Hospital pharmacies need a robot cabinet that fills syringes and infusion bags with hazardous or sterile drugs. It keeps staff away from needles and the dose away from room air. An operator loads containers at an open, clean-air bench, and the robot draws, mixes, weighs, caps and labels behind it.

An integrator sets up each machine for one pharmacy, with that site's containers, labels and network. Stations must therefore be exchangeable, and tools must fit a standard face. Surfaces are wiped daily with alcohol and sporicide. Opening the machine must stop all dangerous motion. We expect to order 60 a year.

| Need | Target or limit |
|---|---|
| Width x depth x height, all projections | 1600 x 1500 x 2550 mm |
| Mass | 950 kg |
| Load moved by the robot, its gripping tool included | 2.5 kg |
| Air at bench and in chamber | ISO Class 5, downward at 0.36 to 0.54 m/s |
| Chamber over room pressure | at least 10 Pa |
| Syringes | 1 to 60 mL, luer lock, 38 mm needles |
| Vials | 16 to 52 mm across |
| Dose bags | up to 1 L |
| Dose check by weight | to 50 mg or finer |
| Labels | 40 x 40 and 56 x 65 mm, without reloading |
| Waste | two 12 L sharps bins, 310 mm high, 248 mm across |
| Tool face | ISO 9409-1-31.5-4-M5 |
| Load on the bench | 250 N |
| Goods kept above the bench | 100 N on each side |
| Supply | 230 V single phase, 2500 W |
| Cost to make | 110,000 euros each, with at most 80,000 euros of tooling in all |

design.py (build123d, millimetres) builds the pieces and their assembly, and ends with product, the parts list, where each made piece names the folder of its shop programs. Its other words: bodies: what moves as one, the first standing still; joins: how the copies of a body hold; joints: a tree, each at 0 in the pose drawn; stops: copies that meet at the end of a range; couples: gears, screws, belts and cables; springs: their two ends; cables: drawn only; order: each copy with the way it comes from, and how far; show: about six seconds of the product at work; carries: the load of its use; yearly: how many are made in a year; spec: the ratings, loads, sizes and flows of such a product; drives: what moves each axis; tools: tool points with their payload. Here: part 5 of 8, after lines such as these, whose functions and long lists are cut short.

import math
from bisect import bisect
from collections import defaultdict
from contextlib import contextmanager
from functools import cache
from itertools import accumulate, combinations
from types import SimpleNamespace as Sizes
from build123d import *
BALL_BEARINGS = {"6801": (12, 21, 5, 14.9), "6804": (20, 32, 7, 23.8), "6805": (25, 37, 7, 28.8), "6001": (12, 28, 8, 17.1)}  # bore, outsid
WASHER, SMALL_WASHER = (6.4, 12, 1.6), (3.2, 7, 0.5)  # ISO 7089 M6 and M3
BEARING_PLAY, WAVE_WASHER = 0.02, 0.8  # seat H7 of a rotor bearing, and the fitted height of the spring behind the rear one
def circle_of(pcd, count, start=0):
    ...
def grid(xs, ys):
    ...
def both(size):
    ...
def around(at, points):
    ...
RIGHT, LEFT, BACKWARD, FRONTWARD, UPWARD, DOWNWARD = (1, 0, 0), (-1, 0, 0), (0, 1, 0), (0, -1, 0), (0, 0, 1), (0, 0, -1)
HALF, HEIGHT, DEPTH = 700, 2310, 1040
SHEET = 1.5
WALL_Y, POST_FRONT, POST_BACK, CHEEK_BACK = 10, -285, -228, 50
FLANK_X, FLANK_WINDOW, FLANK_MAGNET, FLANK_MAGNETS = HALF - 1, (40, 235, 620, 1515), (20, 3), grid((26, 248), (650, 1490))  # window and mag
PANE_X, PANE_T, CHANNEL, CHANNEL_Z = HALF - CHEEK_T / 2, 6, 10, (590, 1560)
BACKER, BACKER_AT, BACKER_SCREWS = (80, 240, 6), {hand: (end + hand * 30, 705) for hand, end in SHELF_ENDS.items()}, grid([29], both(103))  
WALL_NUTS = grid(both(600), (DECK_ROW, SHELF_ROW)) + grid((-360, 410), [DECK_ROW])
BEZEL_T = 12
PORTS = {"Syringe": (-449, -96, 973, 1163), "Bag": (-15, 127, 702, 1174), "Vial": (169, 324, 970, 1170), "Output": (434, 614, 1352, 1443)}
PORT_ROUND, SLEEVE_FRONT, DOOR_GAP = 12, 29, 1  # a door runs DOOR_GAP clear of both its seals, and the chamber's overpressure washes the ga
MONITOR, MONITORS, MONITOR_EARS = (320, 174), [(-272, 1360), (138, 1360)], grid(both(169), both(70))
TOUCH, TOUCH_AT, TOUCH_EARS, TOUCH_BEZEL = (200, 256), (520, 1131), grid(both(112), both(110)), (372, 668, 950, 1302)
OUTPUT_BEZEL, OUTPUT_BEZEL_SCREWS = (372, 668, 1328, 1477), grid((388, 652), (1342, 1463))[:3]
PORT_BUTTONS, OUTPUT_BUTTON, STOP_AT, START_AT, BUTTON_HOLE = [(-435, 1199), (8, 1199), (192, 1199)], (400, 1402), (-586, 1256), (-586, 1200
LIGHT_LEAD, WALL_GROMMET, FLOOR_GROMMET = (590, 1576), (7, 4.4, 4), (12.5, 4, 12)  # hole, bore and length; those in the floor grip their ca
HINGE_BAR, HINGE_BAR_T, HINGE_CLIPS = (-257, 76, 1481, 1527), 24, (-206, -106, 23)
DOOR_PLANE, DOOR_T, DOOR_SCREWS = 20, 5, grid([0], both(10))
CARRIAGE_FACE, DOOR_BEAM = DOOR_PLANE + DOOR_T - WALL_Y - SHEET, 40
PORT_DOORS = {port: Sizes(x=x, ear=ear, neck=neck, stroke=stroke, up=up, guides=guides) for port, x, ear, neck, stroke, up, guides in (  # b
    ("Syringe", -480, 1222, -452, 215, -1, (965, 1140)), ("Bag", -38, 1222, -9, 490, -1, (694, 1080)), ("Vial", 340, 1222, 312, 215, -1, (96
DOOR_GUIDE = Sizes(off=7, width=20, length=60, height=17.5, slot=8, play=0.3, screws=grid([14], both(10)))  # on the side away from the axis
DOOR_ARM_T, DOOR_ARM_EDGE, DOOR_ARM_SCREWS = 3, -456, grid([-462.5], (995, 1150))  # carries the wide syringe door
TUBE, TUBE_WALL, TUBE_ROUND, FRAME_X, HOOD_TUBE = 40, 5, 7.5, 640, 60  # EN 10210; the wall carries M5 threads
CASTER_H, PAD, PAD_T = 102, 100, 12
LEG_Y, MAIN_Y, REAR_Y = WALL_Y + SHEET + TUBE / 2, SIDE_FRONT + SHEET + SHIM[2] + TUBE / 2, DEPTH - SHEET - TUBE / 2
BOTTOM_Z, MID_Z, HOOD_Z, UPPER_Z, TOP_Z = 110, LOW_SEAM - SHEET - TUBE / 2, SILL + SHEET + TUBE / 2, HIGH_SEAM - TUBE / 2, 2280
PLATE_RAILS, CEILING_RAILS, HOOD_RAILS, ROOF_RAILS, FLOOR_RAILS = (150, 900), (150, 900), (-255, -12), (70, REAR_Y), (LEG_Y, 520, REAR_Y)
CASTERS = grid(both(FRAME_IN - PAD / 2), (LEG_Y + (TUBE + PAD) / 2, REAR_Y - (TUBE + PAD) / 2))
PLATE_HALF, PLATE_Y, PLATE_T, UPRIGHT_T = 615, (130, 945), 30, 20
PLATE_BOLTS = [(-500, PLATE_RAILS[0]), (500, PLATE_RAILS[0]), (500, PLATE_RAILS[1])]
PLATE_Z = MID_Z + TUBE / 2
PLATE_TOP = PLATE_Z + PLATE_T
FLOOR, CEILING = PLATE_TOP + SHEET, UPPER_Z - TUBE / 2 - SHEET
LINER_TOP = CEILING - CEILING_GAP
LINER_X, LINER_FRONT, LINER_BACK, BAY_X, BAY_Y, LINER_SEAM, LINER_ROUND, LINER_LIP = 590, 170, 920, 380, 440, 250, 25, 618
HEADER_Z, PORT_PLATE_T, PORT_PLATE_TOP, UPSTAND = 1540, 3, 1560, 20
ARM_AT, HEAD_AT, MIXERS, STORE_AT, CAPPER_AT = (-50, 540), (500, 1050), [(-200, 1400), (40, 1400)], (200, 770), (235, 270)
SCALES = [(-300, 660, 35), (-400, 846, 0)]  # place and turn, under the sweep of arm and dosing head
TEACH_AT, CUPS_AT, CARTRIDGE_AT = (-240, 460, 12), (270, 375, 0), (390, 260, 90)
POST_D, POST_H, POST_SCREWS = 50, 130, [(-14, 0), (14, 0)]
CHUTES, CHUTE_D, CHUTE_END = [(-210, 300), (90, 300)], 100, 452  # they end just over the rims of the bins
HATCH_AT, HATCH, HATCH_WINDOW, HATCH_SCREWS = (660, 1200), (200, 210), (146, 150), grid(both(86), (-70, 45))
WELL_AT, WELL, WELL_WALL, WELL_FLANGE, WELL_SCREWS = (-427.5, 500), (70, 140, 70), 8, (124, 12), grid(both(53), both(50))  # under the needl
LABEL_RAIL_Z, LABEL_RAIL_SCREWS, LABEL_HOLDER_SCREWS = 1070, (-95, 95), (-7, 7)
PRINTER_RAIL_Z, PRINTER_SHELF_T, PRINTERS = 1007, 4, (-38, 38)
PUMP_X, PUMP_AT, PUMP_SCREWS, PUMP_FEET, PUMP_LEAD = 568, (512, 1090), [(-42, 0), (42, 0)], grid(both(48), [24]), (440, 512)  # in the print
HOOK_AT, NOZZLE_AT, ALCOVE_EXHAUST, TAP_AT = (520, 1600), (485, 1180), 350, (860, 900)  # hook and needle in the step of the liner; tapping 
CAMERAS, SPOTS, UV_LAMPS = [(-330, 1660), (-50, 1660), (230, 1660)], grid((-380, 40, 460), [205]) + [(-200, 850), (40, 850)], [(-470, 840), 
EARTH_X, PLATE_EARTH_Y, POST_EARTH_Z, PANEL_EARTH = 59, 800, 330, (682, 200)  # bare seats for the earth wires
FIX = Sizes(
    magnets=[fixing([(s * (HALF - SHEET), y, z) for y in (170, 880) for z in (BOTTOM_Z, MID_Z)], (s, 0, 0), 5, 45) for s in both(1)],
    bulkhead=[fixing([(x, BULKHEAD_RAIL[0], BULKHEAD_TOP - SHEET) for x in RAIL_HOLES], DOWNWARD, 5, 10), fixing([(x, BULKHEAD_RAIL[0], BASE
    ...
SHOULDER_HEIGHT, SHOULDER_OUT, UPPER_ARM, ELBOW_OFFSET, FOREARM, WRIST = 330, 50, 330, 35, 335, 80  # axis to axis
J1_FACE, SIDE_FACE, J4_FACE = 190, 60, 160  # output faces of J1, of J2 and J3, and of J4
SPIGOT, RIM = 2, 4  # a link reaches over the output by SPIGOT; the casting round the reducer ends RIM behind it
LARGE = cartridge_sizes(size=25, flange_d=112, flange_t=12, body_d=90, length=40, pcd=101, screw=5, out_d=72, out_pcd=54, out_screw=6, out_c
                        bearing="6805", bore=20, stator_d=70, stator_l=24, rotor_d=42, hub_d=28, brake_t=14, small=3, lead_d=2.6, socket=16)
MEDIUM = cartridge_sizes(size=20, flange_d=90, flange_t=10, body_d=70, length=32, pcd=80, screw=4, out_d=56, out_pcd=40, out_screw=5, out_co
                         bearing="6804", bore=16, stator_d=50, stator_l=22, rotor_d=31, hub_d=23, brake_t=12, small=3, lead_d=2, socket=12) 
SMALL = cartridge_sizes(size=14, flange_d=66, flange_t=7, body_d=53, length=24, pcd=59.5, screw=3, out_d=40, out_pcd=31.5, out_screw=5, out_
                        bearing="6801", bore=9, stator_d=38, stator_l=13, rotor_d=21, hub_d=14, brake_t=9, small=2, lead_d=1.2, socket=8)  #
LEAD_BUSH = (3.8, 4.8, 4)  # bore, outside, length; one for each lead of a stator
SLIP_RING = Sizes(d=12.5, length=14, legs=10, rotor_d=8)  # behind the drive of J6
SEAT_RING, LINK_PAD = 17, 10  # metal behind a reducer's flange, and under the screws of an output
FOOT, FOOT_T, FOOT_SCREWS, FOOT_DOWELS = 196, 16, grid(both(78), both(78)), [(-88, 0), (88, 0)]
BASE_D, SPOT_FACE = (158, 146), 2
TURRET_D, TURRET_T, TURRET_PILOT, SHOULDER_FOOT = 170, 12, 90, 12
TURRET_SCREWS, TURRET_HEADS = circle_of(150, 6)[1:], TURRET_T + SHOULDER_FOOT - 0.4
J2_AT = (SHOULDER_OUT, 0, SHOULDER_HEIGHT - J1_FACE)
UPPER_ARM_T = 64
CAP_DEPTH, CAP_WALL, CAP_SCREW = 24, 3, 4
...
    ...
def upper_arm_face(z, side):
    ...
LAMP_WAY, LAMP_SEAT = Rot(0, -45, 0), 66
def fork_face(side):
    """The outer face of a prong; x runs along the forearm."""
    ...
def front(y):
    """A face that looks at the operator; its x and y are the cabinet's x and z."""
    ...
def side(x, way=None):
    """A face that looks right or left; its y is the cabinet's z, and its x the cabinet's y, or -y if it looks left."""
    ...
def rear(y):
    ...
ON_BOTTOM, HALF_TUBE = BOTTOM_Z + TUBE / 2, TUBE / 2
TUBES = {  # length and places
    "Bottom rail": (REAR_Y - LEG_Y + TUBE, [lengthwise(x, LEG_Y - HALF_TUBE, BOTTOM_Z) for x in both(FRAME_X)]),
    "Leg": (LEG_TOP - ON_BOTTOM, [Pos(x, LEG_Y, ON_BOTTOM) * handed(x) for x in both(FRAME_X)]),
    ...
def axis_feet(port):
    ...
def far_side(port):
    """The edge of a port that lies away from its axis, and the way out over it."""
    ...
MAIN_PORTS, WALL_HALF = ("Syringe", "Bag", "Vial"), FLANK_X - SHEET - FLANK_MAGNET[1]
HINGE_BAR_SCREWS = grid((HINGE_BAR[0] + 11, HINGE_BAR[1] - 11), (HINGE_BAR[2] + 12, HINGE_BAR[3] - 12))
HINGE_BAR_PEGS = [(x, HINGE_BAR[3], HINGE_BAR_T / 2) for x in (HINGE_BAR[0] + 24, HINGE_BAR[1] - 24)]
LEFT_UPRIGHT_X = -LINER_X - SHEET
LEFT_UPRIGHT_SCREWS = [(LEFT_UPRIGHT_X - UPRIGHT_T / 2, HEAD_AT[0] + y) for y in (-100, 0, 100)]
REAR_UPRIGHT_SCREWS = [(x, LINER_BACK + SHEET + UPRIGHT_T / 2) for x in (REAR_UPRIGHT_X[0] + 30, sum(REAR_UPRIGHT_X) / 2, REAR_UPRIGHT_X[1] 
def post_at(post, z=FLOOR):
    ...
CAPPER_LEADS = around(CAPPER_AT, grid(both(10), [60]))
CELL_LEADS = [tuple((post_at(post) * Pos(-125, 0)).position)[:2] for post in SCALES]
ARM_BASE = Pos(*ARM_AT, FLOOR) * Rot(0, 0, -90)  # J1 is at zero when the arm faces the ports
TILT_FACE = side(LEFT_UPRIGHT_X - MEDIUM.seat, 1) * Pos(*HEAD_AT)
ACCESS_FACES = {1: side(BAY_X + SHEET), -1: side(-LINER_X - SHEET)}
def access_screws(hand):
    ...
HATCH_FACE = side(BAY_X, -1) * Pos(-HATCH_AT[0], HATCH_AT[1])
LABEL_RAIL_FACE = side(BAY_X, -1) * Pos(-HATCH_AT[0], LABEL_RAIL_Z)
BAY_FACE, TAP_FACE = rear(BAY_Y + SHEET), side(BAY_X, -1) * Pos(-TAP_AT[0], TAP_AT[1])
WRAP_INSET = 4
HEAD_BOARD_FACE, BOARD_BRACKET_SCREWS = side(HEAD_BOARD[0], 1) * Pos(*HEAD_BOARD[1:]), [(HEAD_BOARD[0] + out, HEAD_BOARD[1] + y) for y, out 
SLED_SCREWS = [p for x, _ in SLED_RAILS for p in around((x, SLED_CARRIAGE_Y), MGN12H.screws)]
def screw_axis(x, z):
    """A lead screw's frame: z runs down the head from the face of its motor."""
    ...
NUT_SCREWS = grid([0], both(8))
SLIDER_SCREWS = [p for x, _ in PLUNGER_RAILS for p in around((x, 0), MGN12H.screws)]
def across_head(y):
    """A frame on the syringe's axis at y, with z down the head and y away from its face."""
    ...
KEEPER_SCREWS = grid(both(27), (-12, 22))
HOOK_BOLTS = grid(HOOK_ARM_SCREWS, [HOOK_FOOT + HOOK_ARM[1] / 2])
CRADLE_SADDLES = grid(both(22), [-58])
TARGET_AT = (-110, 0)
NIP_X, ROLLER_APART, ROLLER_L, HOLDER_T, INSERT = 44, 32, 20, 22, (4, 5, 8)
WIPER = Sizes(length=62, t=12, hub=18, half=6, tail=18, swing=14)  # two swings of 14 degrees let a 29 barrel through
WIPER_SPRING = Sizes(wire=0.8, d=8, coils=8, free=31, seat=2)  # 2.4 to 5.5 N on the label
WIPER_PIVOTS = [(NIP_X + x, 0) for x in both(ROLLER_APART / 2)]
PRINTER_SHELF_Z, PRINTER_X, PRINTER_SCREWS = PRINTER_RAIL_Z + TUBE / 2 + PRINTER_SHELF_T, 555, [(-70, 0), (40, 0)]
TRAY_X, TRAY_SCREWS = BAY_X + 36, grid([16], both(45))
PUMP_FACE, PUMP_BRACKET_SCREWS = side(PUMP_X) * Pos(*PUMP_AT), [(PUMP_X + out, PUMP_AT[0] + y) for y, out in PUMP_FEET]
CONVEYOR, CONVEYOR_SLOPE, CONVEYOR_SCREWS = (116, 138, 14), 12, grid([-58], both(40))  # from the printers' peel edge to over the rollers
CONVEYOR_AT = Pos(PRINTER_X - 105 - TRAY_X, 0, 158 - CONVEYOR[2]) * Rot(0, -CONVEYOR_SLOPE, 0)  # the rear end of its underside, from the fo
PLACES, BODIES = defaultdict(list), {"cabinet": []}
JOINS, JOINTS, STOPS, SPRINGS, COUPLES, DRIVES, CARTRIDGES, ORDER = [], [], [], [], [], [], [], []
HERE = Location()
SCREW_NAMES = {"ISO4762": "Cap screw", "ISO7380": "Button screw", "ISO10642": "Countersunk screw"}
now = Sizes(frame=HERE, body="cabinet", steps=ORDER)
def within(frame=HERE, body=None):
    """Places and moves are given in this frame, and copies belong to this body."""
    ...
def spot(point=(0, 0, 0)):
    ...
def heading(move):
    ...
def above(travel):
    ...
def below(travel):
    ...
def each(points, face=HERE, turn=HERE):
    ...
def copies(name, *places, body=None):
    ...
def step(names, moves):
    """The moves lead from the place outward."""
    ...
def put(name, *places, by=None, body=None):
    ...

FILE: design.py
@contextmanager
def aside(name, by):
    """What is put inside is built on a bench, and then goes in as one."""
    outer, now.steps = now.steps, []
    yield
    outer.append({"group": name, "steps": now.steps})
    now.steps = outer
    step(["@" + name], by)


def join(kind, names, others):
    JOINS.extend([a, b, kind] for a, b in (zip(names, others) if len(names) == len(others) else grid(names, others)))
    return names


def screws(face, points, size, length, kind="ISO4762", more=0):
    """They come from more than their length away. In the arm, the dosing head and the mixers they go in with threadlocker."""
    with within(face):
        return put(f"{SCREW_NAMES[kind]} M{size}x{length}", *each(points), by=above(length + 12 + more))


def button_screws(face, points, size, length, more=0):
    return screws(face, points, size, length, "ISO7380", more)


def screws_at(way, points, size, length, kind="ISO7380", more=0, then=()):
    """Heads that bear at these points in space."""
    return put(f"{SCREW_NAMES[kind]} M{size}x{length}", *[facing(way, p) for p in points], by=[tuple(v * (length + 12 + more) for v in way), *then])


def fix(fixings):
    """The left half first."""
    for f in fixings:
        for half in filter(None, ([p for p in f.points if p[0] * hand > 0] for hand in both(1))):
            screws_at(f.way, half, f.size, f.length)


def nuts(name, face, points, travel=20):
    with within(face):
        return put(name, *each(points), by=above(travel))


def joint(name, kind, on, moves, axis=UPWARD, **words):
    JOINTS.append({"name": name, "type": kind, "on": on, "moves": moves, "at": spot(), "axis": heading(axis), **words})


def drive(name, motor, rated, peak, speed, brake=False):
    DRIVES.append({"joint": name, "by": motor, "rated": rated, "peak": peak, "speed": speed, "brake": brake})


# ---------------------------------------------------------------- assembly of the arm

POSE = {"J1": 130, "J2": 4, "J3": 50, "J4": 0, "J5": 30, "J6": 0, "tilt": 0}
AXES = {  # range, ratio, rated and peak torque, speed; the rated torque holds up to 3000 rpm of the motor, and falls from there to the top speed
    "J1": ((-170, 170), 80, 63, 120, 400),
    "J2": ((-105, 140), 100, 85, 180, 335),
    "J3": ((-213, 70), 100, 40, 82, 360),  # from square to the upper arm; at 70 the wrist is about to meet the shoulder
    "J4": ((-190, 190), 50, 16.6, 34, 500),
    "J5": ((-125, 125), 80, 10, 30, 450),
    "J6": ((-360, 360), 50, 5.4, 18, 900),
    "tilt": ((-180, 0), 50, 15, 34, 90),
}
JAWS_DRAWN, JAWS_ON_VIAL = 22, VIAL_D / 2 + PAD_RUBBER - 0.2
VEE_FLANKS = [Pos(0, VEE, GRIP_Z) * Rot(90 + way * 30, 0, 0) * Pos(0, way * 7) for way in both(1)]


def axis_joint(name, on, moves, motor):
    travel, _, rated, peak, speed = AXES[name]
    joint(name, "hinge", on, moves, range=[end - POSE[name] for end in travel])
    drive(name, motor, rated, peak, speed, True)


def cartridge(name, s, seat, link, turn=HERE, carries_host=False):
    """Builds a cartridge and screws it into its seat, on the body in hand. The output is turned against it by turn."""
    host, rotor_body, size = now.body, f"{name} rotor", s.size
    CARTRIDGES.append((host, now.frame, s))

    def bearing(z, by):
        return step(copies(f"Bearing {s.bearing} outer ring", top(z)) + copies(f"Bearing {s.bearing} inner ring", top(z), body=rotor_body), by)

    with aside(f"{name} cartridge", above(30 - s.tail)):
        can = put(f"Motor can {size}")
        for face in lead_faces(s):
            with within(face):
                join("press", put("Lead bush", top(-LEAD_BUSH[2]), by=above(10)), can)
        put(f"Wave washer {size}", top(s.can_floor - s.width - WAVE_WASHER), by=above(70))
        floating = bearing(s.can_floor - s.width, above(60))
        stator = join("glue", put(f"Stator {size}", by=above(50)), can)
        with within(body=rotor_body), aside(rotor_body, above(110)):
            shaft = put(f"Rotor shaft {size}")
            rotor = join("glue", put(f"Rotor {size}", by=above(80)), shaft)
        with aside(f"{name} shield", above(50)):
            shield = put(f"Shield {size}")
            locating = bearing(s.can_face - 2, below(20))
            join("glue", locating[:1], shield)
        output, generator = copies(f"Reducer output {size}", turn, body=link), copies(f"Wave generator {size}", body=rotor_body)
        step(copies(f"Reducer housing {size}") + output + generator, above(50))
        screws(*behind(s.can_face - 4, s.can_screws), s.small, 16 if s is SMALL else 20)
        brake = copies(f"Brake disc {size}", body=rotor_body)
        step(copies(f"Brake {size}") + brake, below(40))
        encoder = put(f"Encoder ring {size}", by=below(20), body=rotor_body)
        put(f"Joint drive {size}", by=below(25))
        join("press", floating[1:] + locating[1:] + generator, shaft)
        join("clamp", encoder, shaft)
        sleeve = join("glue", put(f"Cable sleeve {size}", by=below(20 - s.board), body=link), output)
        join("clamp", put(f"Output encoder {size}", by=below(15), body=link), sleeve)
        if s is SMALL:
            step(copies("Slip ring case") + join("glue", copies("Slip ring rotor", body=link), sleeve), below(30))
        screws(*behind(s.board - 1.6 - SLIP_RING.legs * (s is SMALL), s.brake_screws), s.small, 30)
        join("press", put("Dowel pin", turn * Pos(*output_dowel(s), -6), by=above(15), body=link), output)
    screws(top(-RIM - s.screw - 0.2), s.mounts, s.screw, 2 * s.screw + (6 if s is LARGE else 4))
    if seat:
        join("press", put(f"Joint seal {size}", by=above(25)), seat)
    axis_joint(name, *((link, host) if carries_host else (host, link)), stator + rotor)
    joint(rotor_body, "hinge", host, rotor_body)
    COUPLES.append({"follows": rotor_body, "drive": name, "ratio": AXES[name][1] * (1 if carries_host else -1), "between": generator + output, "unit": True})


def output_screws(face, s, pad, length):
    screws(face * top(pad), s.outputs, s.out_screw, length)


def cap(face, s):
    with within(face):
        with aside(f"cap {len(PLACES[f'Joint cap {s.size}']) + 1} of size {s.size}", above(20)):
            put(f"Joint cap {s.size}")
            put(f"Cap O-ring {s.size}", top(GROOVE[1] - CORD / 2), by=below(10))
        screws(top(8), cap_screws(s), CAP_SCREW, 16)


def gripper(name, opening, finger, pad, pad_places, shut=0):
    """Screws a gripper to the tool face at the origin; each jaw runs from shut to the full stroke."""
    body, pinion_body, per_degree = now.body, f"{name} pinion", math.radians(PITCH_R)
    jaws = {f"{name} jaw {k + 1}": Rot(0, 0, 180 * k) * Pos(0, opening) for k in range(2)}
    plate = put("Tool plate", by=above(20))
    output_screws(HERE, SMALL, TOOL_PLATE, 16)
    join("press", put("Dowel pin", *each(GRIPPER_DOWELS, top(TOOL_PLATE - 6)), by=above(20)), plate)
    with aside(name, above(20)):
        put("Gripper housing")
        turn = Rot(0, 0, opening / per_degree)
        motor = step(copies("Grip motor") + copies("Grip motor shaft", turn, body=pinion_body), below(70))
        screws(top(RACK_Z), GRIP_MOTOR_SCREWS, 3, 10)
        with within(turn, pinion_body):
            put("Key", by=[(3, 0, 0), (0, 0, 20)])
            pinion = join("glue", put("Pinion", by=above(20)), motor[1:])
        joint(name, "hinge", body, pinion_body, range=[round((end - opening) / per_degree, 2) for end in (shut, JAW_STROKE)])
        drive(name, motor, 1.45, 2, 255, True)  # 80 N a jaw; without power the brake keeps the pads squeezed
        for jaw, place in jaws.items():
            with within(place, jaw):
                joint(jaw, "slide", body, jaw, BACKWARD, range=[round(end - opening, 3) for end in (shut, JAW_STROKE)])
                COUPLES.append({"follows": jaw, "drive": name, "ratio": round(per_degree, 5), "between": put("Rack", by=above(20)) + pinion})
        put("Gripper lid", by=above(20))
    screws(top(LID_TOP - 4.4), GRIPPER_TIES, 4, 80)
    carriages = [copies("Grip carriage", place * Pos(0, FINGER_CARRIAGE_Y, LID_TOP), body=jaw)[0] for jaw, place in jaws.items()]
    step(copies("Grip rail", top(LID_TOP)) + carriages, above(20))
    seats = top(LID_TOP + MGN12C.rail[2] - MGN12C.sunk)
    screws(seats, MGN12C.holes[1:-1], 3, 8)
    for carriage, way, point in zip(carriages, (1, -1), (MGN12C.holes[-1], MGN12C.holes[0])):
        screws(seats, [point], 3, 8)
        now.steps[-1]["aside"] = {carriage: heading((0, -way * (opening + 3), 0))}
    for jaw, place in jaws.items():
        with within(place, jaw):
            with aside(f"{jaw} finger", above(30)):
                seat = put(finger)
                for place in pad_places:
                    with within(place):
                        join("glue", put(pad, by=above(4)), seat)
            screws(top(FINGER_SOLE + FINGER_BASE), around((0, FINGER_CARRIAGE_Y), MGN12C.screws), 3, 8)
            screws(top(TONGUE_TOP), grid([FINGER_X], FINGER_SCREWS), 3, 20)


def wrist_drive():
    """Motor, belt and reducer of J5, on the outer face of the driving prong."""
    belt_z = J5_BELT_AT - FORK_OUT
    with within(Pos(J5_AT, 0)):
        output, shaft = copies("Bend reducer output", Rot(0, 0, POSE["J5"] + 90), body="wrist"), copies("Bend reducer input", body="J5 input")
        step(copies("Bend reducer housing") + output + shaft, above(30))
        screws(top(J5.flange_t - 3), circle_of(J5.pcd, 6), 3, 10)
        joint("J5 input", "hinge", "forearm", "J5 input")
    with within(Pos(J5_MOTOR_AT, 0)):
        with aside("bend motor", above(J5_MOTOR_L + 20)):
            motor = step(copies("Bend motor") + copies("Bend motor shaft", body="J5 rotor"), None)
            put("Bend motor plate", by=above(25))
            screws(top(J5_PLATE_T), circle_of(J5_MOTOR_PCD, 4, 45), 3, 10)
        put("Washer M3", *each(J5_PLATE_SCREWS, top(J5_PLATE_T)), by=above(15))
        screws(top(J5_PLATE_T + SMALL_WASHER[2]), J5_PLATE_SCREWS, 3, 10)
        joint("J5 rotor", "hinge", "forearm", "J5 rotor")
    pulleys = [put("Pulley", Pos(x, 0, belt_z), by=above(20), body=body)[0] for x, body in ((J5_MOTOR_AT, "J5 rotor"), (J5_AT, "J5 input"))]
    join("clamp", pulleys, motor[1:] + shaft)
    belt = copies("Belt", Pos((J5_AT + J5_MOTOR_AT) / 2, 0, belt_z))
    now.steps.append({"put": belt, "in_place": "wound"})
    with within(Pos(J5_AT, 0)):
        axis_joint("J5", "forearm", "wrist", motor)
    COUPLES.append({"follows": "J5 input", "drive": "J5", "ratio": -AXES["J5"][1], "between": shaft + output, "unit": True})
    COUPLES.append({"follows": "J5 rotor", "drive": "J5 input", "between": pulleys, "belt": belt[0]})


TURRET = ARM_BASE * top(J1_FACE) * Rot(0, 0, POSE["J1"])
UPPER = TURRET * Pos(*J2_AT) * Rot(0, POSE["J2"], 0) * Pos(0, ARM_MIDDLE, 0)
ELBOW = UPPER * Pos(0, -ARM_MIDDLE, UPPER_ARM) * Rot(0, POSE["J3"], 0)
FORE = ELBOW * Pos(J4_FACE, 0, ELBOW_OFFSET) * Rot(POSE["J4"], 0, 0)
HAND = FORE * Pos(J5_AT, 0, 0) * Rot(0, 90 + POSE["J5"], 0)
TOOL = HAND * top(WRIST) * Rot(0, 0, POSE["J6"])


def build_arm():
    with within(ARM_BASE):
        base = put("Arm base")
        with within(top(J1_FACE)):
            cartridge("J1", LARGE, base, "shoulder", Rot(0, 0, POSE["J1"]))
    with within(TURRET, "shoulder"):
        put("Turret flange", by=above(20))
        output_screws(HERE, LARGE, TURRET_T + 3, 30)
        shoulder = put("Shoulder", by=above(20))
        screws(top(TURRET_HEADS), TURRET_SCREWS, 5, 20, "ISO10642")
        with within(J2_FACE):
            cartridge("J2", LARGE, shoulder, "upper arm", Rot(0, 0, POSE["J2"]))
        cap(Pos(*J2_AT) * BACK, LARGE)
    with within(UPPER, "upper arm"):
        put("Upper arm", by=[(0, 20, 0)])
        with aside("elbow", [(0, -20, 0)]), within(UPPER.inverse() * ELBOW, "elbow"):
            elbow = put("Elbow")
            with within(J3_FACE):
                cartridge("J3", MEDIUM, elbow, "upper arm", Rot(0, 0, -POSE["J3"]), carries_host=True)
            with within(J4_SEAT):
                cartridge("J4", MEDIUM, elbow, "forearm", Rot(0, 0, POSE["J4"]))
            with within(LAMP_WAY * top(LAMP_SEAT)):
                put("Arm lamp", by=above(25))
            cap(BACK, MEDIUM)
        for z, s in ARM_ENDS:
            output_screws(Pos(0, SPIGOT - UPPER_ARM_T / 2, z) * SIDEWAYS, s, LINK_PAD, 25 if s is LARGE else 20)
            cap(upper_arm_face(z, 1), s)
    with within(FORE, "forearm"):
        forearm = put("Forearm", by=[(20, 0, 0)])
        output_screws(FORWARD, MEDIUM, LINK_PAD + 2, 25)
        join("press", put("Fork plug", FORWARD * top(FORK_ROOT), by=[(130, 0, 0)]), forearm)
        with aside("wrist", [(110, 0, 0)]), within(FORE.inverse() * HAND, "wrist"):
            wrist = put("Wrist")
            for way in both(1):
                with within(facing((0, way, 0), (0, way * WRIST_FLAT, 0))):
                    join("glue", put("Bend seal", by=above(10)), wrist)
        with within(fork_face(1)):
            wrist_drive()
    with within(HAND, "wrist"):
        screws(Pos(0, 26, 0) * Rot(90, 0, 0), circle_of(J5.out_pcd, 6), 3, 12)
    with within(FORE * fork_face(-1) * Pos(J5_AT, 0), "forearm"):
        seat = top(WRIST_FLAT - FORK_OUT - 7)
        outer, inner = copies("Bearing 6805 outer ring", seat, body="wrist"), copies("Bearing 6805 inner ring", seat)
        step(join("press", outer, wrist) + inner, above(35))
        join("press", inner, put("Trunnion", by=above(35)))
        screws(top(3), TRUNNION_SCREWS, 3, 10)
    with within(HAND * top(WRIST), "wrist"):  # its lead is plugged in on the bench, drawn out through the trunnion, and plugged into the harness under the cover
        cartridge("J6", SMALL, None, "tool", Rot(0, 0, POSE["J6"]))
        join("glue", put("Flange seal", top(-RIM), by=above(15)), ["Reducer housing 14-1"])
    for way in both(1):
        with within(FORE * fork_face(way), "forearm"):
            join("glue", put("Fork gasket", by=above(30)), forearm)
            put("Fork cover", by=above(30))
            screws(top(6), FORK_COVER_SCREWS, 3, 12)
    with within(TOOL, "tool"):
        gripper("grip", JAWS_DRAWN, "Finger", "Vee pad", VEE_FLANKS)
        put("Probe", Pos(*PROBE_AT, LID_TOP), by=above(110))


# ---------------------------------------------------------------- assembly of the stations

OUT_OF_CHAMBER = (0, -1400, 0)


def board(at):
    """A drive board on its spacers."""
    with within(Pos(*at)):
        put("Board spacer", *each(BOARD_HOLES), by=above(15))
        put("Drive board", top(STANDOFF), by=above(15))
        screws(top(STANDOFF + 1.6), BOARD_HOLES, 3, 6)


def screw_drive(name, frame, holder, slider, nut_y, travel, force, speed):
    """Bracket, motor and lead screw, with the nut's holder wound on."""
    body, screw_body, nut_z = now.body, f"{name} screw", BRACKET_Y + 10 - nut_y
    with aside(f"{name} drive", above(70)), within(frame):
        put("Motor bracket")
        motor = step(copies("Screw motor") + copies("Lead screw", body=screw_body), below(210))
        screws(top(10), NEMA_17, 3, 14)
        with within(top(nut_z), slider), aside(f"{name} nut", above(200)):
            put(holder)
            nut = put("Lead nut", by=below(20))
            screws(*behind(-3.5, NUT_SCREWS), 3, 10)
        joint(name, "slide", body, slider, range=list(travel))
        joint(screw_body, "hinge", body, screw_body)
    COUPLES.append({"follows": screw_body, "drive": name, "ratio": -360 / LEAD, "between": motor[1:] + nut, "unit": True})
    drive(name, motor, force, 1.5 * force, speed)


def guide(at, z, carriage_y, slider):
    """The carriage is pushed aside for the screws under it."""
    _, carriage = step(copies("Guide rail", Pos(*at, z)) + copies("Guide carriage", Pos(at[0], carriage_y, z), body=slider), above(20))
    covered = [(x, y) for x, y in MGN12H.holes if abs(at[1] + y - carriage_y) < MGN12H.carriage[1] / 2 + 3]
    for points in ([p for p in MGN12H.holes if p not in covered], covered):
        screws(Pos(*at, z + MGN12H.rail[2] - MGN12H.sunk), points, 3, 8)
    now.steps[-1]["aside"] = {carriage: heading((0, -60, 0))}


def keeper(face):
    with within(face):
        put("Keeper", by=above(15))
        screws(top(2), KEEPER_SCREWS, 3, 8)


def build_dosing_head():
    sled_top, pedestal, sideways = SLED_Z + SLED_T, Pos(0, PEDESTAL_Y) * Rot(0, 0, 90), [(-700, 0, 0)]
    with aside("head plate", above(20)):
        put("Head plate")
        put("Head pillar", *each(DRUM_PILLARS, top(DRUM_PLATE)), by=above(20))
        join("press", put("Pedestal", pedestal, by=above(20)), put("Dowel pin", pedestal * Pos(*output_dowel(SMALL), PEDESTAL_Z - 6), by=above(15)))
        screws(*behind(5.2 - SPIGOT, DRUM_PILLARS + around((0, PEDESTAL_Y), PEDESTAL_SCREWS)), 5, 16)
        for at in SLED_RAILS:
            guide(at, DRUM_PLATE, SLED_CARRIAGE_Y, "sled")
        screw_drive("insertion", screw_axis(INSERTION_X, DRUM_PLATE), "Nut block", "sled", NUT_BLOCK_Y, INSERTION, 50, 50)
        screws(*behind(4.2 - SPIGOT, [(INSERTION_X + x, BRACKET_Y + 5) for x in BRACKET_SCREWS]), 4, 14)
        with within(pedestal * top(PEDESTAL_Z)):
            gripper("vial grip", JAWS_ON_VIAL, "Vial finger", "Vial pad", [top(VIAL_PAD_Z) * Rot(90, 0, 0)], PAD_RUBBER)  # it takes a vial, or the port of a bag
    screws(top(DRUM_PLATE), MEDIUM.outputs, MEDIUM.out_screw, 20, more=200)
    with within(body="sled"):
        with aside("sled", sideways):
            put("Sled", top(SLED_Z))
            put("Bar post", *each(BAR_POSTS, top(sled_top)), by=above(20))
            screws(*behind(SLED_Z, BAR_POSTS), 5, 16)
            for at in PLUNGER_RAILS:
                guide(at, sled_top, SLIDER_Y, "plunger")
            screw_drive("plunger", screw_axis(PLUNGER_X, sled_top), "Plunger slider", "plunger", SLIDER_Y + SLIDER_L / 2, (0, PLUNGER), 200, 30)
            screws(*behind(SLED_Z, [(PLUNGER_X + x, BRACKET_Y + 5) for x in BRACKET_SCREWS]), 4, 14)
            with within(body="plunger"):
                screws(top(sled_top + SCREW_HEIGHT + 13), around((0, SLIDER_Y), SLIDER_SCREWS), 3, 35)
        screws(top(sled_top - 1), SLED_SCREWS, 3, 8, more=200)
        screws(top(DRUM_PLATE + SCREW_HEIGHT + 13), NUT_BLOCK_SCREWS, 4, 30, more=150)
    with aside("head board", above(90)), within(HEAD_BOARD_FACE):
        put("Board bracket")
        board((0, 0))
    button_screws(top(DRUM_PLATE + BRACKET_T), BOARD_BRACKET_SCREWS, 4, 8, more=100)
    put("Head wrap", by=above(200) + sideways)
    for way in both(1):
        screws_at((way, 0, 0), [(way * (DRUM[0] / 2 - WRAP_INSET), y, 3) for y in DRUM_WRAP_SCREWS], 4, 8)
    put("Head face", by=above(110) + sideways)
    screws(top(FACE_Z + FACE_T - 5.2), DRUM_PILLARS, 5, 25)
    screws(top(FACE_Z + FACE_T - 5.2), DRUM_FACE_SCREWS, 5, 16)
    for way in both(1):
        screws_at((way, 0, 0), [(way * DRUM[0] / 2, y, FACE_Z + 6) for y in DRUM_RIM_SCREWS], 4, 8, then=above(120) + sideways)
    with within(body="sled"):
        with aside("syringe bar", above(20)):
            with within(across_head(BAR_Y[1])):
                put("Syringe bar")
                put("Barrel grip", by=below(10))
                nuts("Washer M3", *behind(-GRIP_T, KEEPER_SCREWS))
                screws(*behind(-GRIP_T - SMALL_WASHER[2], KEEPER_SCREWS), 3, 10)
            keeper(across_head(BAR_Y[0]))
        screws_at(UPWARD, [(*p, SYRINGE_Z - 2) for p in BAR_POSTS], 5, 50, "ISO4762", 30, sideways)
    with within(body="plunger"):
        with aside("plunger hook", above(90)):
            with within(across_head(HOOK_TOP)):
                put("Hook arm", top(HOOK_T))
                put("Plunger hook", by=below(20))
                screws(*behind(4.2, HOOK_BOLTS), 4, 16)
            keeper(across_head(HOOK_TOP) * Rot(0, 180, 0))
        screws(top(BAR_Z + HOOK_ARM[1]), [(0, SLIDER_Y + dy) for dy in HOOK_SCREWS], 4, 30)
    syringe = Pos(0, BAR_Y[0] + 0.1, SYRINGE_Z) * SIDEWAYS
    step(copies("Syringe barrel", syringe, body="sled") + copies("Syringe plunger", syringe, body="plunger"), above(60))
    put("Vial", across_head(PEDESTAL_Y + 30), by=[(0, 80, 0)], body="vial grip jaw 1")


def spindle(name, motor_name, torque, speed, by):
    """A shaft in two bearings with its gear motor."""
    with aside(f"{name} spindle", by):
        housing, rings = put("Spindle housing"), []
        for z, way in ((0, below(40)), (SPINDLE_NOSE - BALL_BEARINGS["6001"][2], above(20))):
            outer, inner = copies("Bearing 6001 outer ring", top(z)), copies("Bearing 6001 inner ring", top(z), body=name)
            step(join("press", outer, housing) + inner, way)
            rings += inner
        shaft = put("Spindle shaft", SPINDLE_TURN[name], by=above(70), body=name)
        coupling = put("Coupling", by=below(40), body=name)
        motor = step(copies(motor_name) + copies(f"{motor_name} shaft", body=name), below(30))
        screws(*behind(SPINDLE_TAIL - 5, GEAR_MOTOR_SCREWS), 4, 12)
    join("press", rings, shaft)
    join("clamp", shaft + motor[1:], coupling)
    screws(top(6), SPINDLE_SCREWS, 5, 16, more=60)
    joint(name, "hinge", "cabinet", name)
    drive(name, motor, torque, 2 * torque, speed)


def indexed_disc(name):
    with aside(f"{now.body} disc", above(20)):
        piece = put(name)
        join("press", put("Index magnet", Pos(*INDEX_AT), by=below(10)), piece)
    return piece


SPINDLE_TURN = {"mixer 1": Rot(0, 0, -30), "mixer 2": Rot(0, 0, -30), "store": HERE}


def build_mixer(name):
    spindle(name, "Mixer motor", 1, 1800, above(130))
    with within(SPINDLE_TURN[name] * top(HUB_Z), name):
        indexed_disc("Mixer disc")
        screws(top(7), HUB_SCREWS, 4, 14)
        with within(top(DISC_T)):
            jaws = {f"{name} jaw {k + 1}": Rot(0, 0, 180 * k) for k in range(2)}
            carriages = [copies("Mixer carriage", turn * Pos(0, JAW_SHUT + JAW_CARRIAGE_Y), body=jaw)[0] for jaw, turn in jaws.items()]
            step(copies("Mixer rail") + carriages, above(20))
            screws(top(MGN9C.rail[2] - MGN9C.sunk), MIXER_RAIL_SCREWS, 3, 10)
            middle = put("Mixer block", top(MGN9C.rail[2]), by=above(20))
            button_screws(top(MGN9C.rail[2] + 3), MIDDLE, 3, 16)
            for (jaw, turn), carriage in zip(jaws.items(), carriages):
                with within(turn):
                    sprung_jaw(jaw, [carriage, *middle])


def sprung_jaw(name, shut):
    """The arm pushes a vial in between the jaws with about 40 N, and pulls it out again."""
    with within(Pos(0, JAW_SHUT), name):
        jaw = put("Mixer jaw", by=above(30))
        screws(top(JAW_FOOT), around((0, JAW_CARRIAGE_Y), MGN9C.screws), 3, 16, more=40)
    ends = [(0, FORK_Y + SPRING.in_fork - run, SPRING.z) for run in (0, SPRING_L)]
    spring = put("Jaw spring", Pos(*ends[1]) * SIDEWAYS, by=[(0, 30, 0), (0, 0, 30)])
    fork = put("Mixer fork", by=[(0, 6, 0), (0, 0, 40)])
    screws(top(24 - 7.2), FORK_SCREWS, 4, 25)
    joint(name, "slide", now.body, name, BACKWARD, range=[0, JAW_TRAVEL])
    STOPS.extend({"joint": name, "at": at, "between": pair} for at, pair in ((0, shut), (JAW_TRAVEL, jaw + fork)))
    SPRINGS.append({"copy": spring[0], "from": [now.body, spot(ends[0])], "to": [name, spot(ends[1])]})


def build_store():
    spindle("store", "Store motor", 10, 60, above(150))
    with within(top(HUB_Z), "store"):
        store = indexed_disc("Store disc")
        screws(top(7), HUB_SCREWS, 4, 14)
        join("rests", put("Vial", *each(STORE_POCKETS[2:8], top(STORE_T - POCKET_DEPTHS[2])), by=above(30)), store)


def station_post(post):
    """Screwed from under the carrying plate; returns the frame of its top."""
    with within(post_at(post)):
        put("Station post", by=above(20))
        screws(*behind(PLATE_Z - FLOOR, POST_SCREWS), 6, 45)
    return post_at(post, FLOOR + POST_H)


def washers_and_screws(z, length, more=0):
    """Hold a plastic piece on its post."""
    put("Washer M6", *each(POST_SCREWS, top(z)), by=above(20 + more))
    screws(top(z + WASHER[2]), POST_SCREWS, 6, length, more=more)


def saddles(points):
    return put("Saddle", *each(points, turn=side(0, 1)), by=above(30))

def build_scale():
    put("Scale base", by=above(20))
    washers_and_screws(SCALE_BASE_T - 7 - WASHER[2], 25)
    put("Weigh cell", top(SCALE_BASE_T), by=above(150))
    screws(top(SCALE_BASE_T + 3), CELL_SCREWS, 5, 16, more=160)
    with within(Pos(*CELL_BOSS, SCALE_BASE_T + CELL[2] + 12)):
        with aside(f"cradle {len(PLACES['Scale cradle']) + 1}", above(20)):
            put("Scale cradle")
            saddles([(x, y, 5) for x, y in CRADLE_SADDLES])
            screws(*behind(0, CRADLE_SADDLES), 3, 12)
        put("Scale pan", top(5), by=above(40))
        screws(top(20), MIDDLE, 4, 30)


def build_capper():
    """The jaws hold a needle's cap while the lift draws it off, and keep it until the needle is back in it.
    Then they unscrew both, and the arm takes them by the hub to the chute. Last they screw a tip cap tight."""
    lift = step(copies("Capper lift") + copies("Capper table", body="capper"), above(20))
    screws(top(5), CAPPER_FEET, 5, 16, more=80)
    joint("capper lift", "slide", "cabinet", "capper", range=[0, CAPPER_LIFT])
    joint("cap spindle", "hinge", "capper", "cap spindle", range=[0, 720])
    face = top(CAPPER_CASE + CAPPER_ROTOR)
    jaws = {f"cap jaw {k + 1}": face * Rot(0, 0, 180 * k) * Pos(0, CAP_JAW_OPEN) for k in range(2)}
    with within(top(CAPPER_H), "capper"):
        case, rotor, pinion = copies("Capper case"), copies("Capper rotor", face, body="cap spindle"), copies("Capper pinion", face, body="cap grip")
        slides = [copies("Capper slide", place, body=jaw)[0] for jaw, place in jaws.items()]
        step(case + rotor + pinion + slides, above(20))
        button_screws(top(5), CAPPER_SCREWS, 5, 10, more=130)
        travel = [-CAP_JAW_OPEN, CAP_JAW_STROKE - CAP_JAW_OPEN]
        joint("cap grip", "hinge", "cap spindle", "cap grip", range=[round(end / CAP_JAW_PER_DEGREE, 2) for end in travel])
        for (jaw, place), slide in zip(jaws.items(), slides):
            with within(place * top(0.2), jaw):
                put("Cap jaw", by=above(20))
                screws(top(CAP_JAW_H - 6), CAP_JAW_SCREWS, 3, 16)
                joint(jaw, "slide", "cap spindle", jaw, BACKWARD, range=travel)
                COUPLES.append({"follows": jaw, "drive": "cap grip", "ratio": round(CAP_JAW_PER_DEGREE, 5), "between": [slide] + pinion, "unit": True})
    drive("cap grip", rotor + pinion, 0.8, 0.8, 285, True)  # 100 N and 20 mm a second at each jaw
    drive("capper lift", lift, 40, 60, 20)
    drive("cap spindle", case + rotor, 0.5, 1.5, 360)


def build_wipers(holder):
    wipers = {f"wiper {k + 1}": Pos(*at) * Rot(0, 180 * k, 0) for k, at in enumerate(WIPER_PIVOTS)}
    (first, near), (second, far) = wipers.items()
    seat = Pos(WIPER.half - WIPER_SPRING.seat, -WIPER.tail)
    with aside("wipers", backward(70)):
        inner = put("Wiper", near, body=first)
        spring = put("Wiper spring", near * seat * FORWARD, by=outward(1, 10))
        arms = inner + put("Wiper", far, by=outward(1, 10), body=second)
    SPRINGS.append({"copy": spring[0], "from": [first, spot((near * seat).position)], "to": [second, spot((far * seat).position)]})
    join("press", put("Wiper pin", *each(WIPER_PIVOTS, top(-HOLDER_T / 2)), by=above(30)), holder)
    for (name, place), arm in zip(wipers.items(), arms):
        with within(place, name):
            joint(name, "hinge", "cabinet", name, range=[0, WIPER.swing])
            STOPS.extend({"joint": name, "at": at, "between": [arm, *holder]} for at in (0, WIPER.swing))
            for face in (top(WIPER.hub / 2), under(-WIPER.hub / 2)):
                with within(Pos(0, WIPER.length) * face):
                    roller = f"label roller {len(PLACES['Label roller']) + 1}"
                    put("Label roller", by=above(20), body=roller)
                    put("Shoulder screw", by=above(40))
                    joint(roller, "hinge", name, roller)


def build_labeller():
    with within(HATCH_FACE):
        put("Hatch frame", by=above(20))
        screws(top(10), HATCH_SCREWS, 4, 16, more=60)
        nuts("Nut M4", *behind(-SHEET, HATCH_SCREWS))
    with within(LABEL_RAIL_FACE):
        with aside("label rail", above(20)):
            put("Label rail")
            with within(top(20) * Rot(0, -90, 0)):
                with aside("label holder", outward(1, 20)):
                    holder = put("Label holder")
                    join("press", put("Insert M4", *[facing(LEFT, (0, y, 0)) for y in LABEL_HOLDER_SCREWS], by=outward(-1, 20)), holder)
                build_wipers(holder)
            screws(*behind(4.4, grid([0], LABEL_HOLDER_SCREWS)), 4, 25)
        button_screws(top(20), grid(LABEL_RAIL_SCREWS, [0]), 5, 30, more=100)
        nuts("Nut M5", *behind(-SHEET, grid(LABEL_RAIL_SCREWS, [0])))
    with within(top(PRINTER_SHELF_Z)):
        put("Printer shelf", by=[(300, 0, 0)])
        with within(Pos(TRAY_X, HATCH_AT[0])):
            with aside("label tray", [(400, 0, 0)]):
                clinch_nuts(4, top(SHEET), TRAY_SCREWS, put("Label tray"))
                with within(CONVEYOR_AT):
                    put("Label conveyor", by=above(20))
                    button_screws(*behind(-SHEET, CONVEYOR_SCREWS), 4, 6)
            button_screws(*behind(-PRINTER_SHELF_T, TRAY_SCREWS), 4, 10)
        put("Printer", *each(grid([PRINTER_X], [HATCH_AT[0] + y for y in PRINTERS])), by=[(300, 0, 0)])
        button_screws(*behind(-PRINTER_SHELF_T, [p for y in PRINTERS for p in around((PRINTER_X, HATCH_AT[0] + y), PRINTER_SCREWS)]), 5, 10)
    fix(FIX.printer_shelf)


def build_diluent():
    """Bag, pump and needle are all served from the printer bay, straight behind the right service door."""
    with within(BAY_FACE * Pos(*from_behind([NOZZLE_AT])[0])):
        port = put("Needle port", by=above(20))
        nuts("Gland nut", under(-SHEET), MIDDLE)
        join("clamp", put("Diluent nozzle", by=above(110)), port)
    with within(BAY_FACE * Pos(*from_behind([HOOK_AT])[0])):
        with aside("stock bag", above(30) + outward(-1, 300)):
            hook = put("Bag hook")
            join("rests", put("Stock bag", top(40), by=below(80)), hook)
            put("Nut M8", by=below(25))
    put("Nut M8", front(BAY_Y) * Pos(*HOOK_AT), by=forward(30) + below(200) + [OUT_OF_CHAMBER])
    with aside("pump", above(10) + outward(1, 300)), within(PUMP_FACE):
        put("Pump bracket")
        put("Pump", by=above(110))
        button_screws(*behind(-BRACKET_T, PUMP_SCREWS), 4, 8)
    button_screws(top(PRINTER_SHELF_Z + BRACKET_T), PUMP_BRACKET_SCREWS, 4, 8)


def nipple_fittings(name, face, points, by):
    put(name, *each(points, face), by=[*by, OUT_OF_CHAMBER])
    with within(face):
        nuts("Thin nut M12", *behind(-SHEET, points), 40)


def build_stations(left_liner):
    nipple_fittings("Spot", *behind(CEILING, SPOTS), below(250))
    nipple_fittings("UV lamp", *behind(CEILING, UV_LAMPS), below(250))
    nipple_fittings("Camera", rear(LINER_FRONT + SHEET), [(-x, z) for x, z in CAMERAS], [(0, 20, 0), (0, 0, -170)])
    nipple_fittings("Index sensor", front(LINER_BACK), MIXER_INDEXES, [])
    nipple_fittings("Index sensor", top(FLOOR), STORE_INDEX, above(40))
    nipple_fittings("Pressure tap", TAP_FACE, MIDDLE, outward(-1, 30))
    for k, at in enumerate(MIXERS):
        with within(front(LINER_BACK) * Pos(*at)):
            build_mixer(f"mixer {k + 1}")
    with within(station_post(SCALES[1])):
        build_scale()
    with within(TILT_FACE):
        cartridge("tilt", MEDIUM, left_liner, "dosing head")
        with within(body="dosing head"):
            build_dosing_head()
    with within(station_post(SCALES[0])):
        build_scale()
    build_labeller()
    build_diluent()
    with within(Pos(*STORE_AT, FLOOR)):
        build_store()
    join("press", put("Foot dowel", *each(FOOT_DOWELS, ARM_BASE * top(-SHEET - 10)), by=above(30)), ["Carrying plate-1"])
    with aside("arm", [(0, 0, 30), OUT_OF_CHAMBER]):
        build_arm()
    for hand in both(1):
        screws_at(UPWARD, [(x, y, FLOOR + FOOT_T - SPOT_FACE) for x, y in around(ARM_AT, FOOT_SCREWS) if (x - ARM_AT[0]) * hand > 0], 10, 35, "ISO4762", then=[(hand * 20, 0, 0), OUT_OF_CHAMBER])
    with within(station_post(TEACH_AT)):
        with aside("teach plate", above(20)):
            put("Teach plate")
            put("Target", Pos(*TARGET_AT, 8), by=above(20))
            screws(*behind(0, [TARGET_AT]), 5, 16)
        washers_and_screws(8, 25)
    with within(station_post(CUPS_AT)):
        put("Cup bracket", by=above(20))
        screws(top(5.5), POST_SCREWS, 6, 16)
        put("Cup seat", *each(CUPS, top(12)), by=above(20))
        put("Cup", *each(CUPS, top(16)), by=above(40))
        button_screws(top(20), CUPS, 5, 16, more=20)
    with within(station_post(CARTRIDGE_AT)):
        dock = put("Cartridge dock", by=above(20))
        washers_and_screws(DOCK_T - DOCK_POCKET, 25)
        join("rests", put("Cap cartridge", *each(CARTRIDGES_AT, top(DOCK_T - DOCK_POCKET)), by=above(30)), dock)
    with within(Pos(*CAPPER_AT, FLOOR)):
        build_capper()
    put("Chute", *each(CHUTES, top(FLOOR)), by=above(FLOOR - CHUTE_END + 20))
    button_screws(top(FLOOR + 6), [p for at in CHUTES for p in around(at, grid(both(CHUTE_D / 2 + 9), [0]))], 5, 16)


# ---------------------------------------------------------------- assembly of the cabinet

HANDS = {-1: "Left", 1: "Right"}


def outward(hand, travel):
    return [(hand * travel, 0, 0)]


def forward(travel):
    return [(0, -travel, 0)]


def backward(travel):
    return [(0, travel, 0)]


def build_frame():
    """From the floor up; tubes that meet are welded."""
    rows, spans = defaultdict(list), {}
    for name, (length, places) in TUBES.items():
        high = (HOOD_TUBE if name == "Hood rail" else TUBE) / 2
        for place, copy in zip(places, copies(name, *places)):
            spans[copy] = [sorted(ends) for ends in zip((place * Pos(-HALF_TUBE, -high, 0)).position, (place * Pos(HALF_TUBE, high, length)).position)]
            rows[round(spans[copy][2][0], -1), list(TUBES).index(name)].append(copy)
    for k, row in enumerate(sorted(rows)):
        step(rows[row], above(HEIGHT - row[0]) if k else None)
    for (x, y), pad in zip(CASTERS, put("Caster pad", *each(CASTERS, top(CASTER_H)), by=below(20))):
        spans[pad] = [(x - PAD / 2, x + PAD / 2), (y - PAD / 2, y + PAD / 2), (CASTER_H, CASTER_H + PAD_T)]
    for a, b in combinations(spans, 2):
        shared = sorted(min(p[1], q[1]) - max(p[0], q[0]) for p, q in zip(spans[a], spans[b]))
        if shared[0] > -0.01 and shared[1] >= PAD_T:
            join("weld", [a], [b])
    join("weld", put("Hood bar", Pos(0, HOOD_RAILS[0], HOOD_Z), by=forward(30)), ["Hood rail-1", "Hood rail-2"])
    put("Caster", *[Pos(x, y, CASTER_H) * Rot(0, 0, 90 if y < DEPTH / 2 else -90) for x, y in CASTERS], by=below(30))


def clinch_nuts(size, face, points, sheet):
    with within(face):
        join("press", put(f"Clinch nut M{size}", *each(points), by=above(10)), sheet)


def build_chamber():
    with aside("chamber", backward(1000)):
        put("Carrying plate", top(PLATE_Z))
        with aside("liner", above(20)):
            floor = put("Liner floor", top(PLATE_TOP))
            walls = [put(f"{name} liner", top(FLOOR), by=above(1200)) for name in HANDS.values()]
            header = put("Liner header", front(LINER_FRONT), by=forward(40))
            for hand, wall in zip(HANDS, walls):
                join("weld", floor + header, wall)
                clinch_nuts(5, rear(LINER_FRONT + SHEET), [(-x, z) for x, _, z in FIX.port_plate[0].points if x * hand > 0], wall)
                clinch_nuts(4, ACCESS_FACES[hand], access_screws(hand), wall)
            join("weld", *walls)
        join("glue", put("Ceiling seal", top(LINER_TOP), by=above(20)), walls[0] + walls[1])
        join("press", put("Floor grommet", *each(CAPPER_LEADS + CELL_LEADS, top(FLOOR)), by=above(25)), floor)
        put("Left upright", side(LEFT_UPRIGHT_X, 1), by=outward(-1, 40))
        put("Rear upright", front(LINER_BACK + SHEET), by=backward(40))
        screws(*behind(PLATE_Z + 9, LEFT_UPRIGHT_SCREWS + REAR_UPRIGHT_SCREWS), 8, 40)
    screws(top(PLATE_TOP - 9), PLATE_BOLTS, 8, 70)
    nuts("Nut M8", *behind(PLATE_Z - TUBE, PLATE_BOLTS))
    with within(Pos(*WELL_AT, PLATE_TOP)):
        join("glue", put("Well", by=below(100) + outward(-1, 400)), floor)
        screws(*behind(-PLATE_T - WELL_FLANGE[1], WELL_SCREWS), 5, 20, more=40)
        put("Drain nipple", under(-WELL[2] - WELL_WALL), by=below(20))
    put("Chamber ceiling", top(CEILING), by=backward(1000))
    for f in FIX.ceiling:
        screws_at(f.way, f.points, f.size, f.length, more=230, then=[OUT_OF_CHAMBER])
    return walls[0]


def bolted_to_sleeve(x, points):
    """Through the left wall of a port, with nuts outside."""
    screws_at(RIGHT, [(x + 6, *p) for p in points], 4, 12, "ISO4762")
    put("Nut M4", *[facing(LEFT, (x - SHEET, *p)) for p in points], by=outward(-1, 10) + forward(120))


def syringe_saddles(z, sheet, length):
    points = [(SYRINGE_X + dx, PORT_Y) for dx in SADDLES]
    seats = saddles([(*p, z) for p in points])
    screws(*behind(z - sheet, points), 3, length)
    join("rests", put("Capped syringe", Pos(SYRINGE_X, PORT_Y, z + SADDLE_AXIS) * Rot(0, -90, 0), by=above(12) + forward(100)), seats)


def build_ports():
    """The sleeves are welded to their plate and passivated before anything of plastic goes in. A bead of silicone seals the plate to the liner."""
    with aside("ports", forward(500)):
        plate = put("Port plate", front(LINER_FRONT))
        for port in PORTS:
            join("weld", put(f"{port} sleeve", front(LINER_FRONT - PORT_PLATE_T), by=forward(170)), plate)
        x0, x1, z0, _ = PORTS["Syringe"]
        syringe_saddles(z0, SHEET, 8)
        with aside("port shelf", forward(120)):
            put("Port shelf", Pos(0, PORT_Y, PORT_SHELF_Z))
            syringe_saddles(PORT_SHELF_Z, 4.5, 12)
        for way, x in ((LEFT, x0 - SHEET), (RIGHT, x1 + SHEET)):
            screws_at(way, [(x, PORT_Y + y, PORT_SHELF_Z - 4) for y in PORT_SHELF_SCREWS], 3, 8, "ISO4762")
        with within(side(PORTS["Bag"][0], 1) * Pos(*BAG_CLAMP_AT)):
            put("Bag cell", top(-SHEET), by=below(10) + outward(-1, 130))
            button_screws(HERE, BAG_CELL_SCREWS, 4, 10)
            put("Bag clamp", top(BAG_CELL_GAP), by=outward(-1, 130))
            screws(top(BAG_CELL_GAP + 6), BAG_CLAMP_SCREWS, 4, 14)
        x0 = PORTS["Vial"][0]
        put("Vial holder", *each(grid([x0], VIAL_HOLDERS), front(PORT_Y)), by=forward(110))
        bolted_to_sleeve(x0, [(PORT_Y + dy, z + dz) for z in VIAL_HOLDERS for dz, dy in VIAL_HOLDER_SCREWS])
        with within(top(PORTS["Output"][2]) * OUTPUT_SEAT):
            saddles(grid(both(22), [0]))
        screws(*behind(PORTS["Output"][2] - SHEET, OUTPUT_SADDLES), 3, 8)
        for port in PORTS:
            join("glue", put(f"{port} sleeve seal", front(SLEEVE_FRONT), by=forward(20)), [f"{port} sleeve-1"])
    join("glue", plate, ["Liner floor-1", "Liner header-1"])
    fix(FIX.port_plate)


def build_port_door(port):
    """The guides are slid onto the far edge of the hanging door, each from the nearer end."""
    d, name, (edge, way), back = PORT_DOORS[port], f"{port.lower()} door", far_side(port), rear(WALL_Y + SHEET)
    mount, ear = back * Pos(-d.x, d.ear) * Rot(0, 0, 90 + 90 * d.up), around((d.x, d.ear), DOOR_SCREWS)
    with aside(name, backward(30)):
        axis = step(copies(f"Door axis {d.stroke}", mount) + copies(f"Door carriage {d.stroke}", mount, body=name), None)
        with within(body=name):
            put(f"{port} door", front(DOOR_PLANE + DOOR_T), by=forward(30))
            if port == "Syringe":
                put("Door arm", front(DOOR_PLANE), by=forward(20))
                screws(front(DOOR_PLANE - DOOR_ARM_T), ear, 4, 14)
                button_screws(rear(DOOR_PLANE + DOOR_T), from_behind(DOOR_ARM_SCREWS), 4, 8)
            else:
                button_screws(front(DOOR_PLANE), ear, 4, 12)
    with within(mount):
        screws(top(DOOR_BEAM), [(0, d.up * (d.ear - z)) for _, z in axis_feet(port)], 4, 50)
        joint(name, "slide", "cabinet", name, FRONTWARD, range=[0, d.stroke])
    drive(name, axis, 15, 20, 200, True)  # too weak to hurt a hand; the brake keeps the door up without power
    for z in d.guides:
        seat = back * Pos(-edge - way * DOOR_GUIDE.off, z) * Rot(0, 0, 90 + 90 * way)
        put("Door guide", seat, by=above(min((PORTS[port][2] - 40 - z, PORTS[port][3] + 40 - z), key=abs)) + backward(30))
        screws(seat * top(DOOR_GUIDE.height), DOOR_GUIDE.screws, 4, 25)


def build_bench_wall():
    with within(front(WALL_Y)), aside("bench wall", above(600)):
        wall = put("Bench wall")
        join("weld", put("Shelf backer", *[Pos(*at, -SHEET) * Rot(0, 0, 90 - 90 * hand) for hand, at in BACKER_AT.items()], by=below(20)), wall)
        with within(now.frame.inverse()):
            join("weld", put("Pane channel", *each(grid(both(PANE_X), [WALL_Y])), by=forward(20)), wall)
            for hand in HANDS:
                with within(side(hand * WALL_HALF)):
                    join("glue", put("Flank magnet", *each([(hand * y, z) for y, z in FLANK_MAGNETS]), by=above(10)), wall)
        clinch_nuts(5, *behind(-SHEET, WALL_NUTS), wall)
        for port in PORTS:
            join("glue", put(f"{port} wall seal", top(-SHEET), by=below(20)), wall)
        join("press", put("Wall grommet", Pos(*LIGHT_LEAD), by=above(60)), wall)
        for name in ("Surround", "Output bezel", "Touch bezel", "Hinge bar", "Stop plate"):
            put(name, by=above(30))
        button_screws(*behind(-SHEET, OUTPUT_BEZEL_SCREWS), 4, 10)
        screws(top(HINGE_BAR_T - 5), HINGE_BAR_SCREWS, 4, 25)
        nuts("Nut M4", *behind(-SHEET, HINGE_BAR_SCREWS))
        screws_at(BACKWARD, HINGE_BAR_PEGS, 6, 16, "ISO4762", then=above(40))
        put("Monitor", *each(MONITORS, top(-SHEET)), by=below(40))
        put("Touchscreen", Pos(*TOUCH_AT, -SHEET), by=below(50))
        button_screws(*behind(-SHEET - 2, [p for at in MONITORS for p in around(at, MONITOR_EARS)] + around(TOUCH_AT, TOUCH_EARS)), 4, 12)
        put("Port button", *each([*PORT_BUTTONS, OUTPUT_BUTTON], top(BEZEL_T)), by=above(60))
        put("Start button", Pos(*START_AT, 4), by=above(60))
        put("Stop collar", Pos(*STOP_AT, 4), by=above(20))
        put("Stop button", Pos(*STOP_AT, 5), by=above(70))
        nuts("Button nut", *behind(-SHEET, [*PORT_BUTTONS, OUTPUT_BUTTON, START_AT, STOP_AT]), 60)
        clips = grid(HINGE_CLIPS, [HINGE_BAR[2] + 22])
        put("Hinge clip", *each(clips, top(HINGE_BAR_T)), by=above(20))
        button_screws(top(HINGE_BAR_T + 2), [p for at in clips for p in around(at, grid([0], both(10)))], 4, 10)
        with within(now.frame.inverse()):
            for port in PORT_DOORS:
                build_port_door(port)
    fix(FIX.wall_foot)


FRAME_EARTH, PLATE_EARTH = Pos(EARTH_X, PLATE_RAILS[1]) * under(MID_Z - HALF_TUBE) * Rot(0, 0, 90), Pos(EARTH_X, PLATE_EARTH_Y) * under(PLATE_Z) * Rot(0, 0, 90)
POST_EARTHS = {hand: side(hand * (FRAME_X + HALF_TUBE)) * Pos(hand * REAR_Y, POST_EARTH_Z) for hand in HANDS}


def earth_tag(face):
    with within(face):
        put("Earth tag", by=above(20))
        button_screws(top(1), MIDDLE, 4, 6)
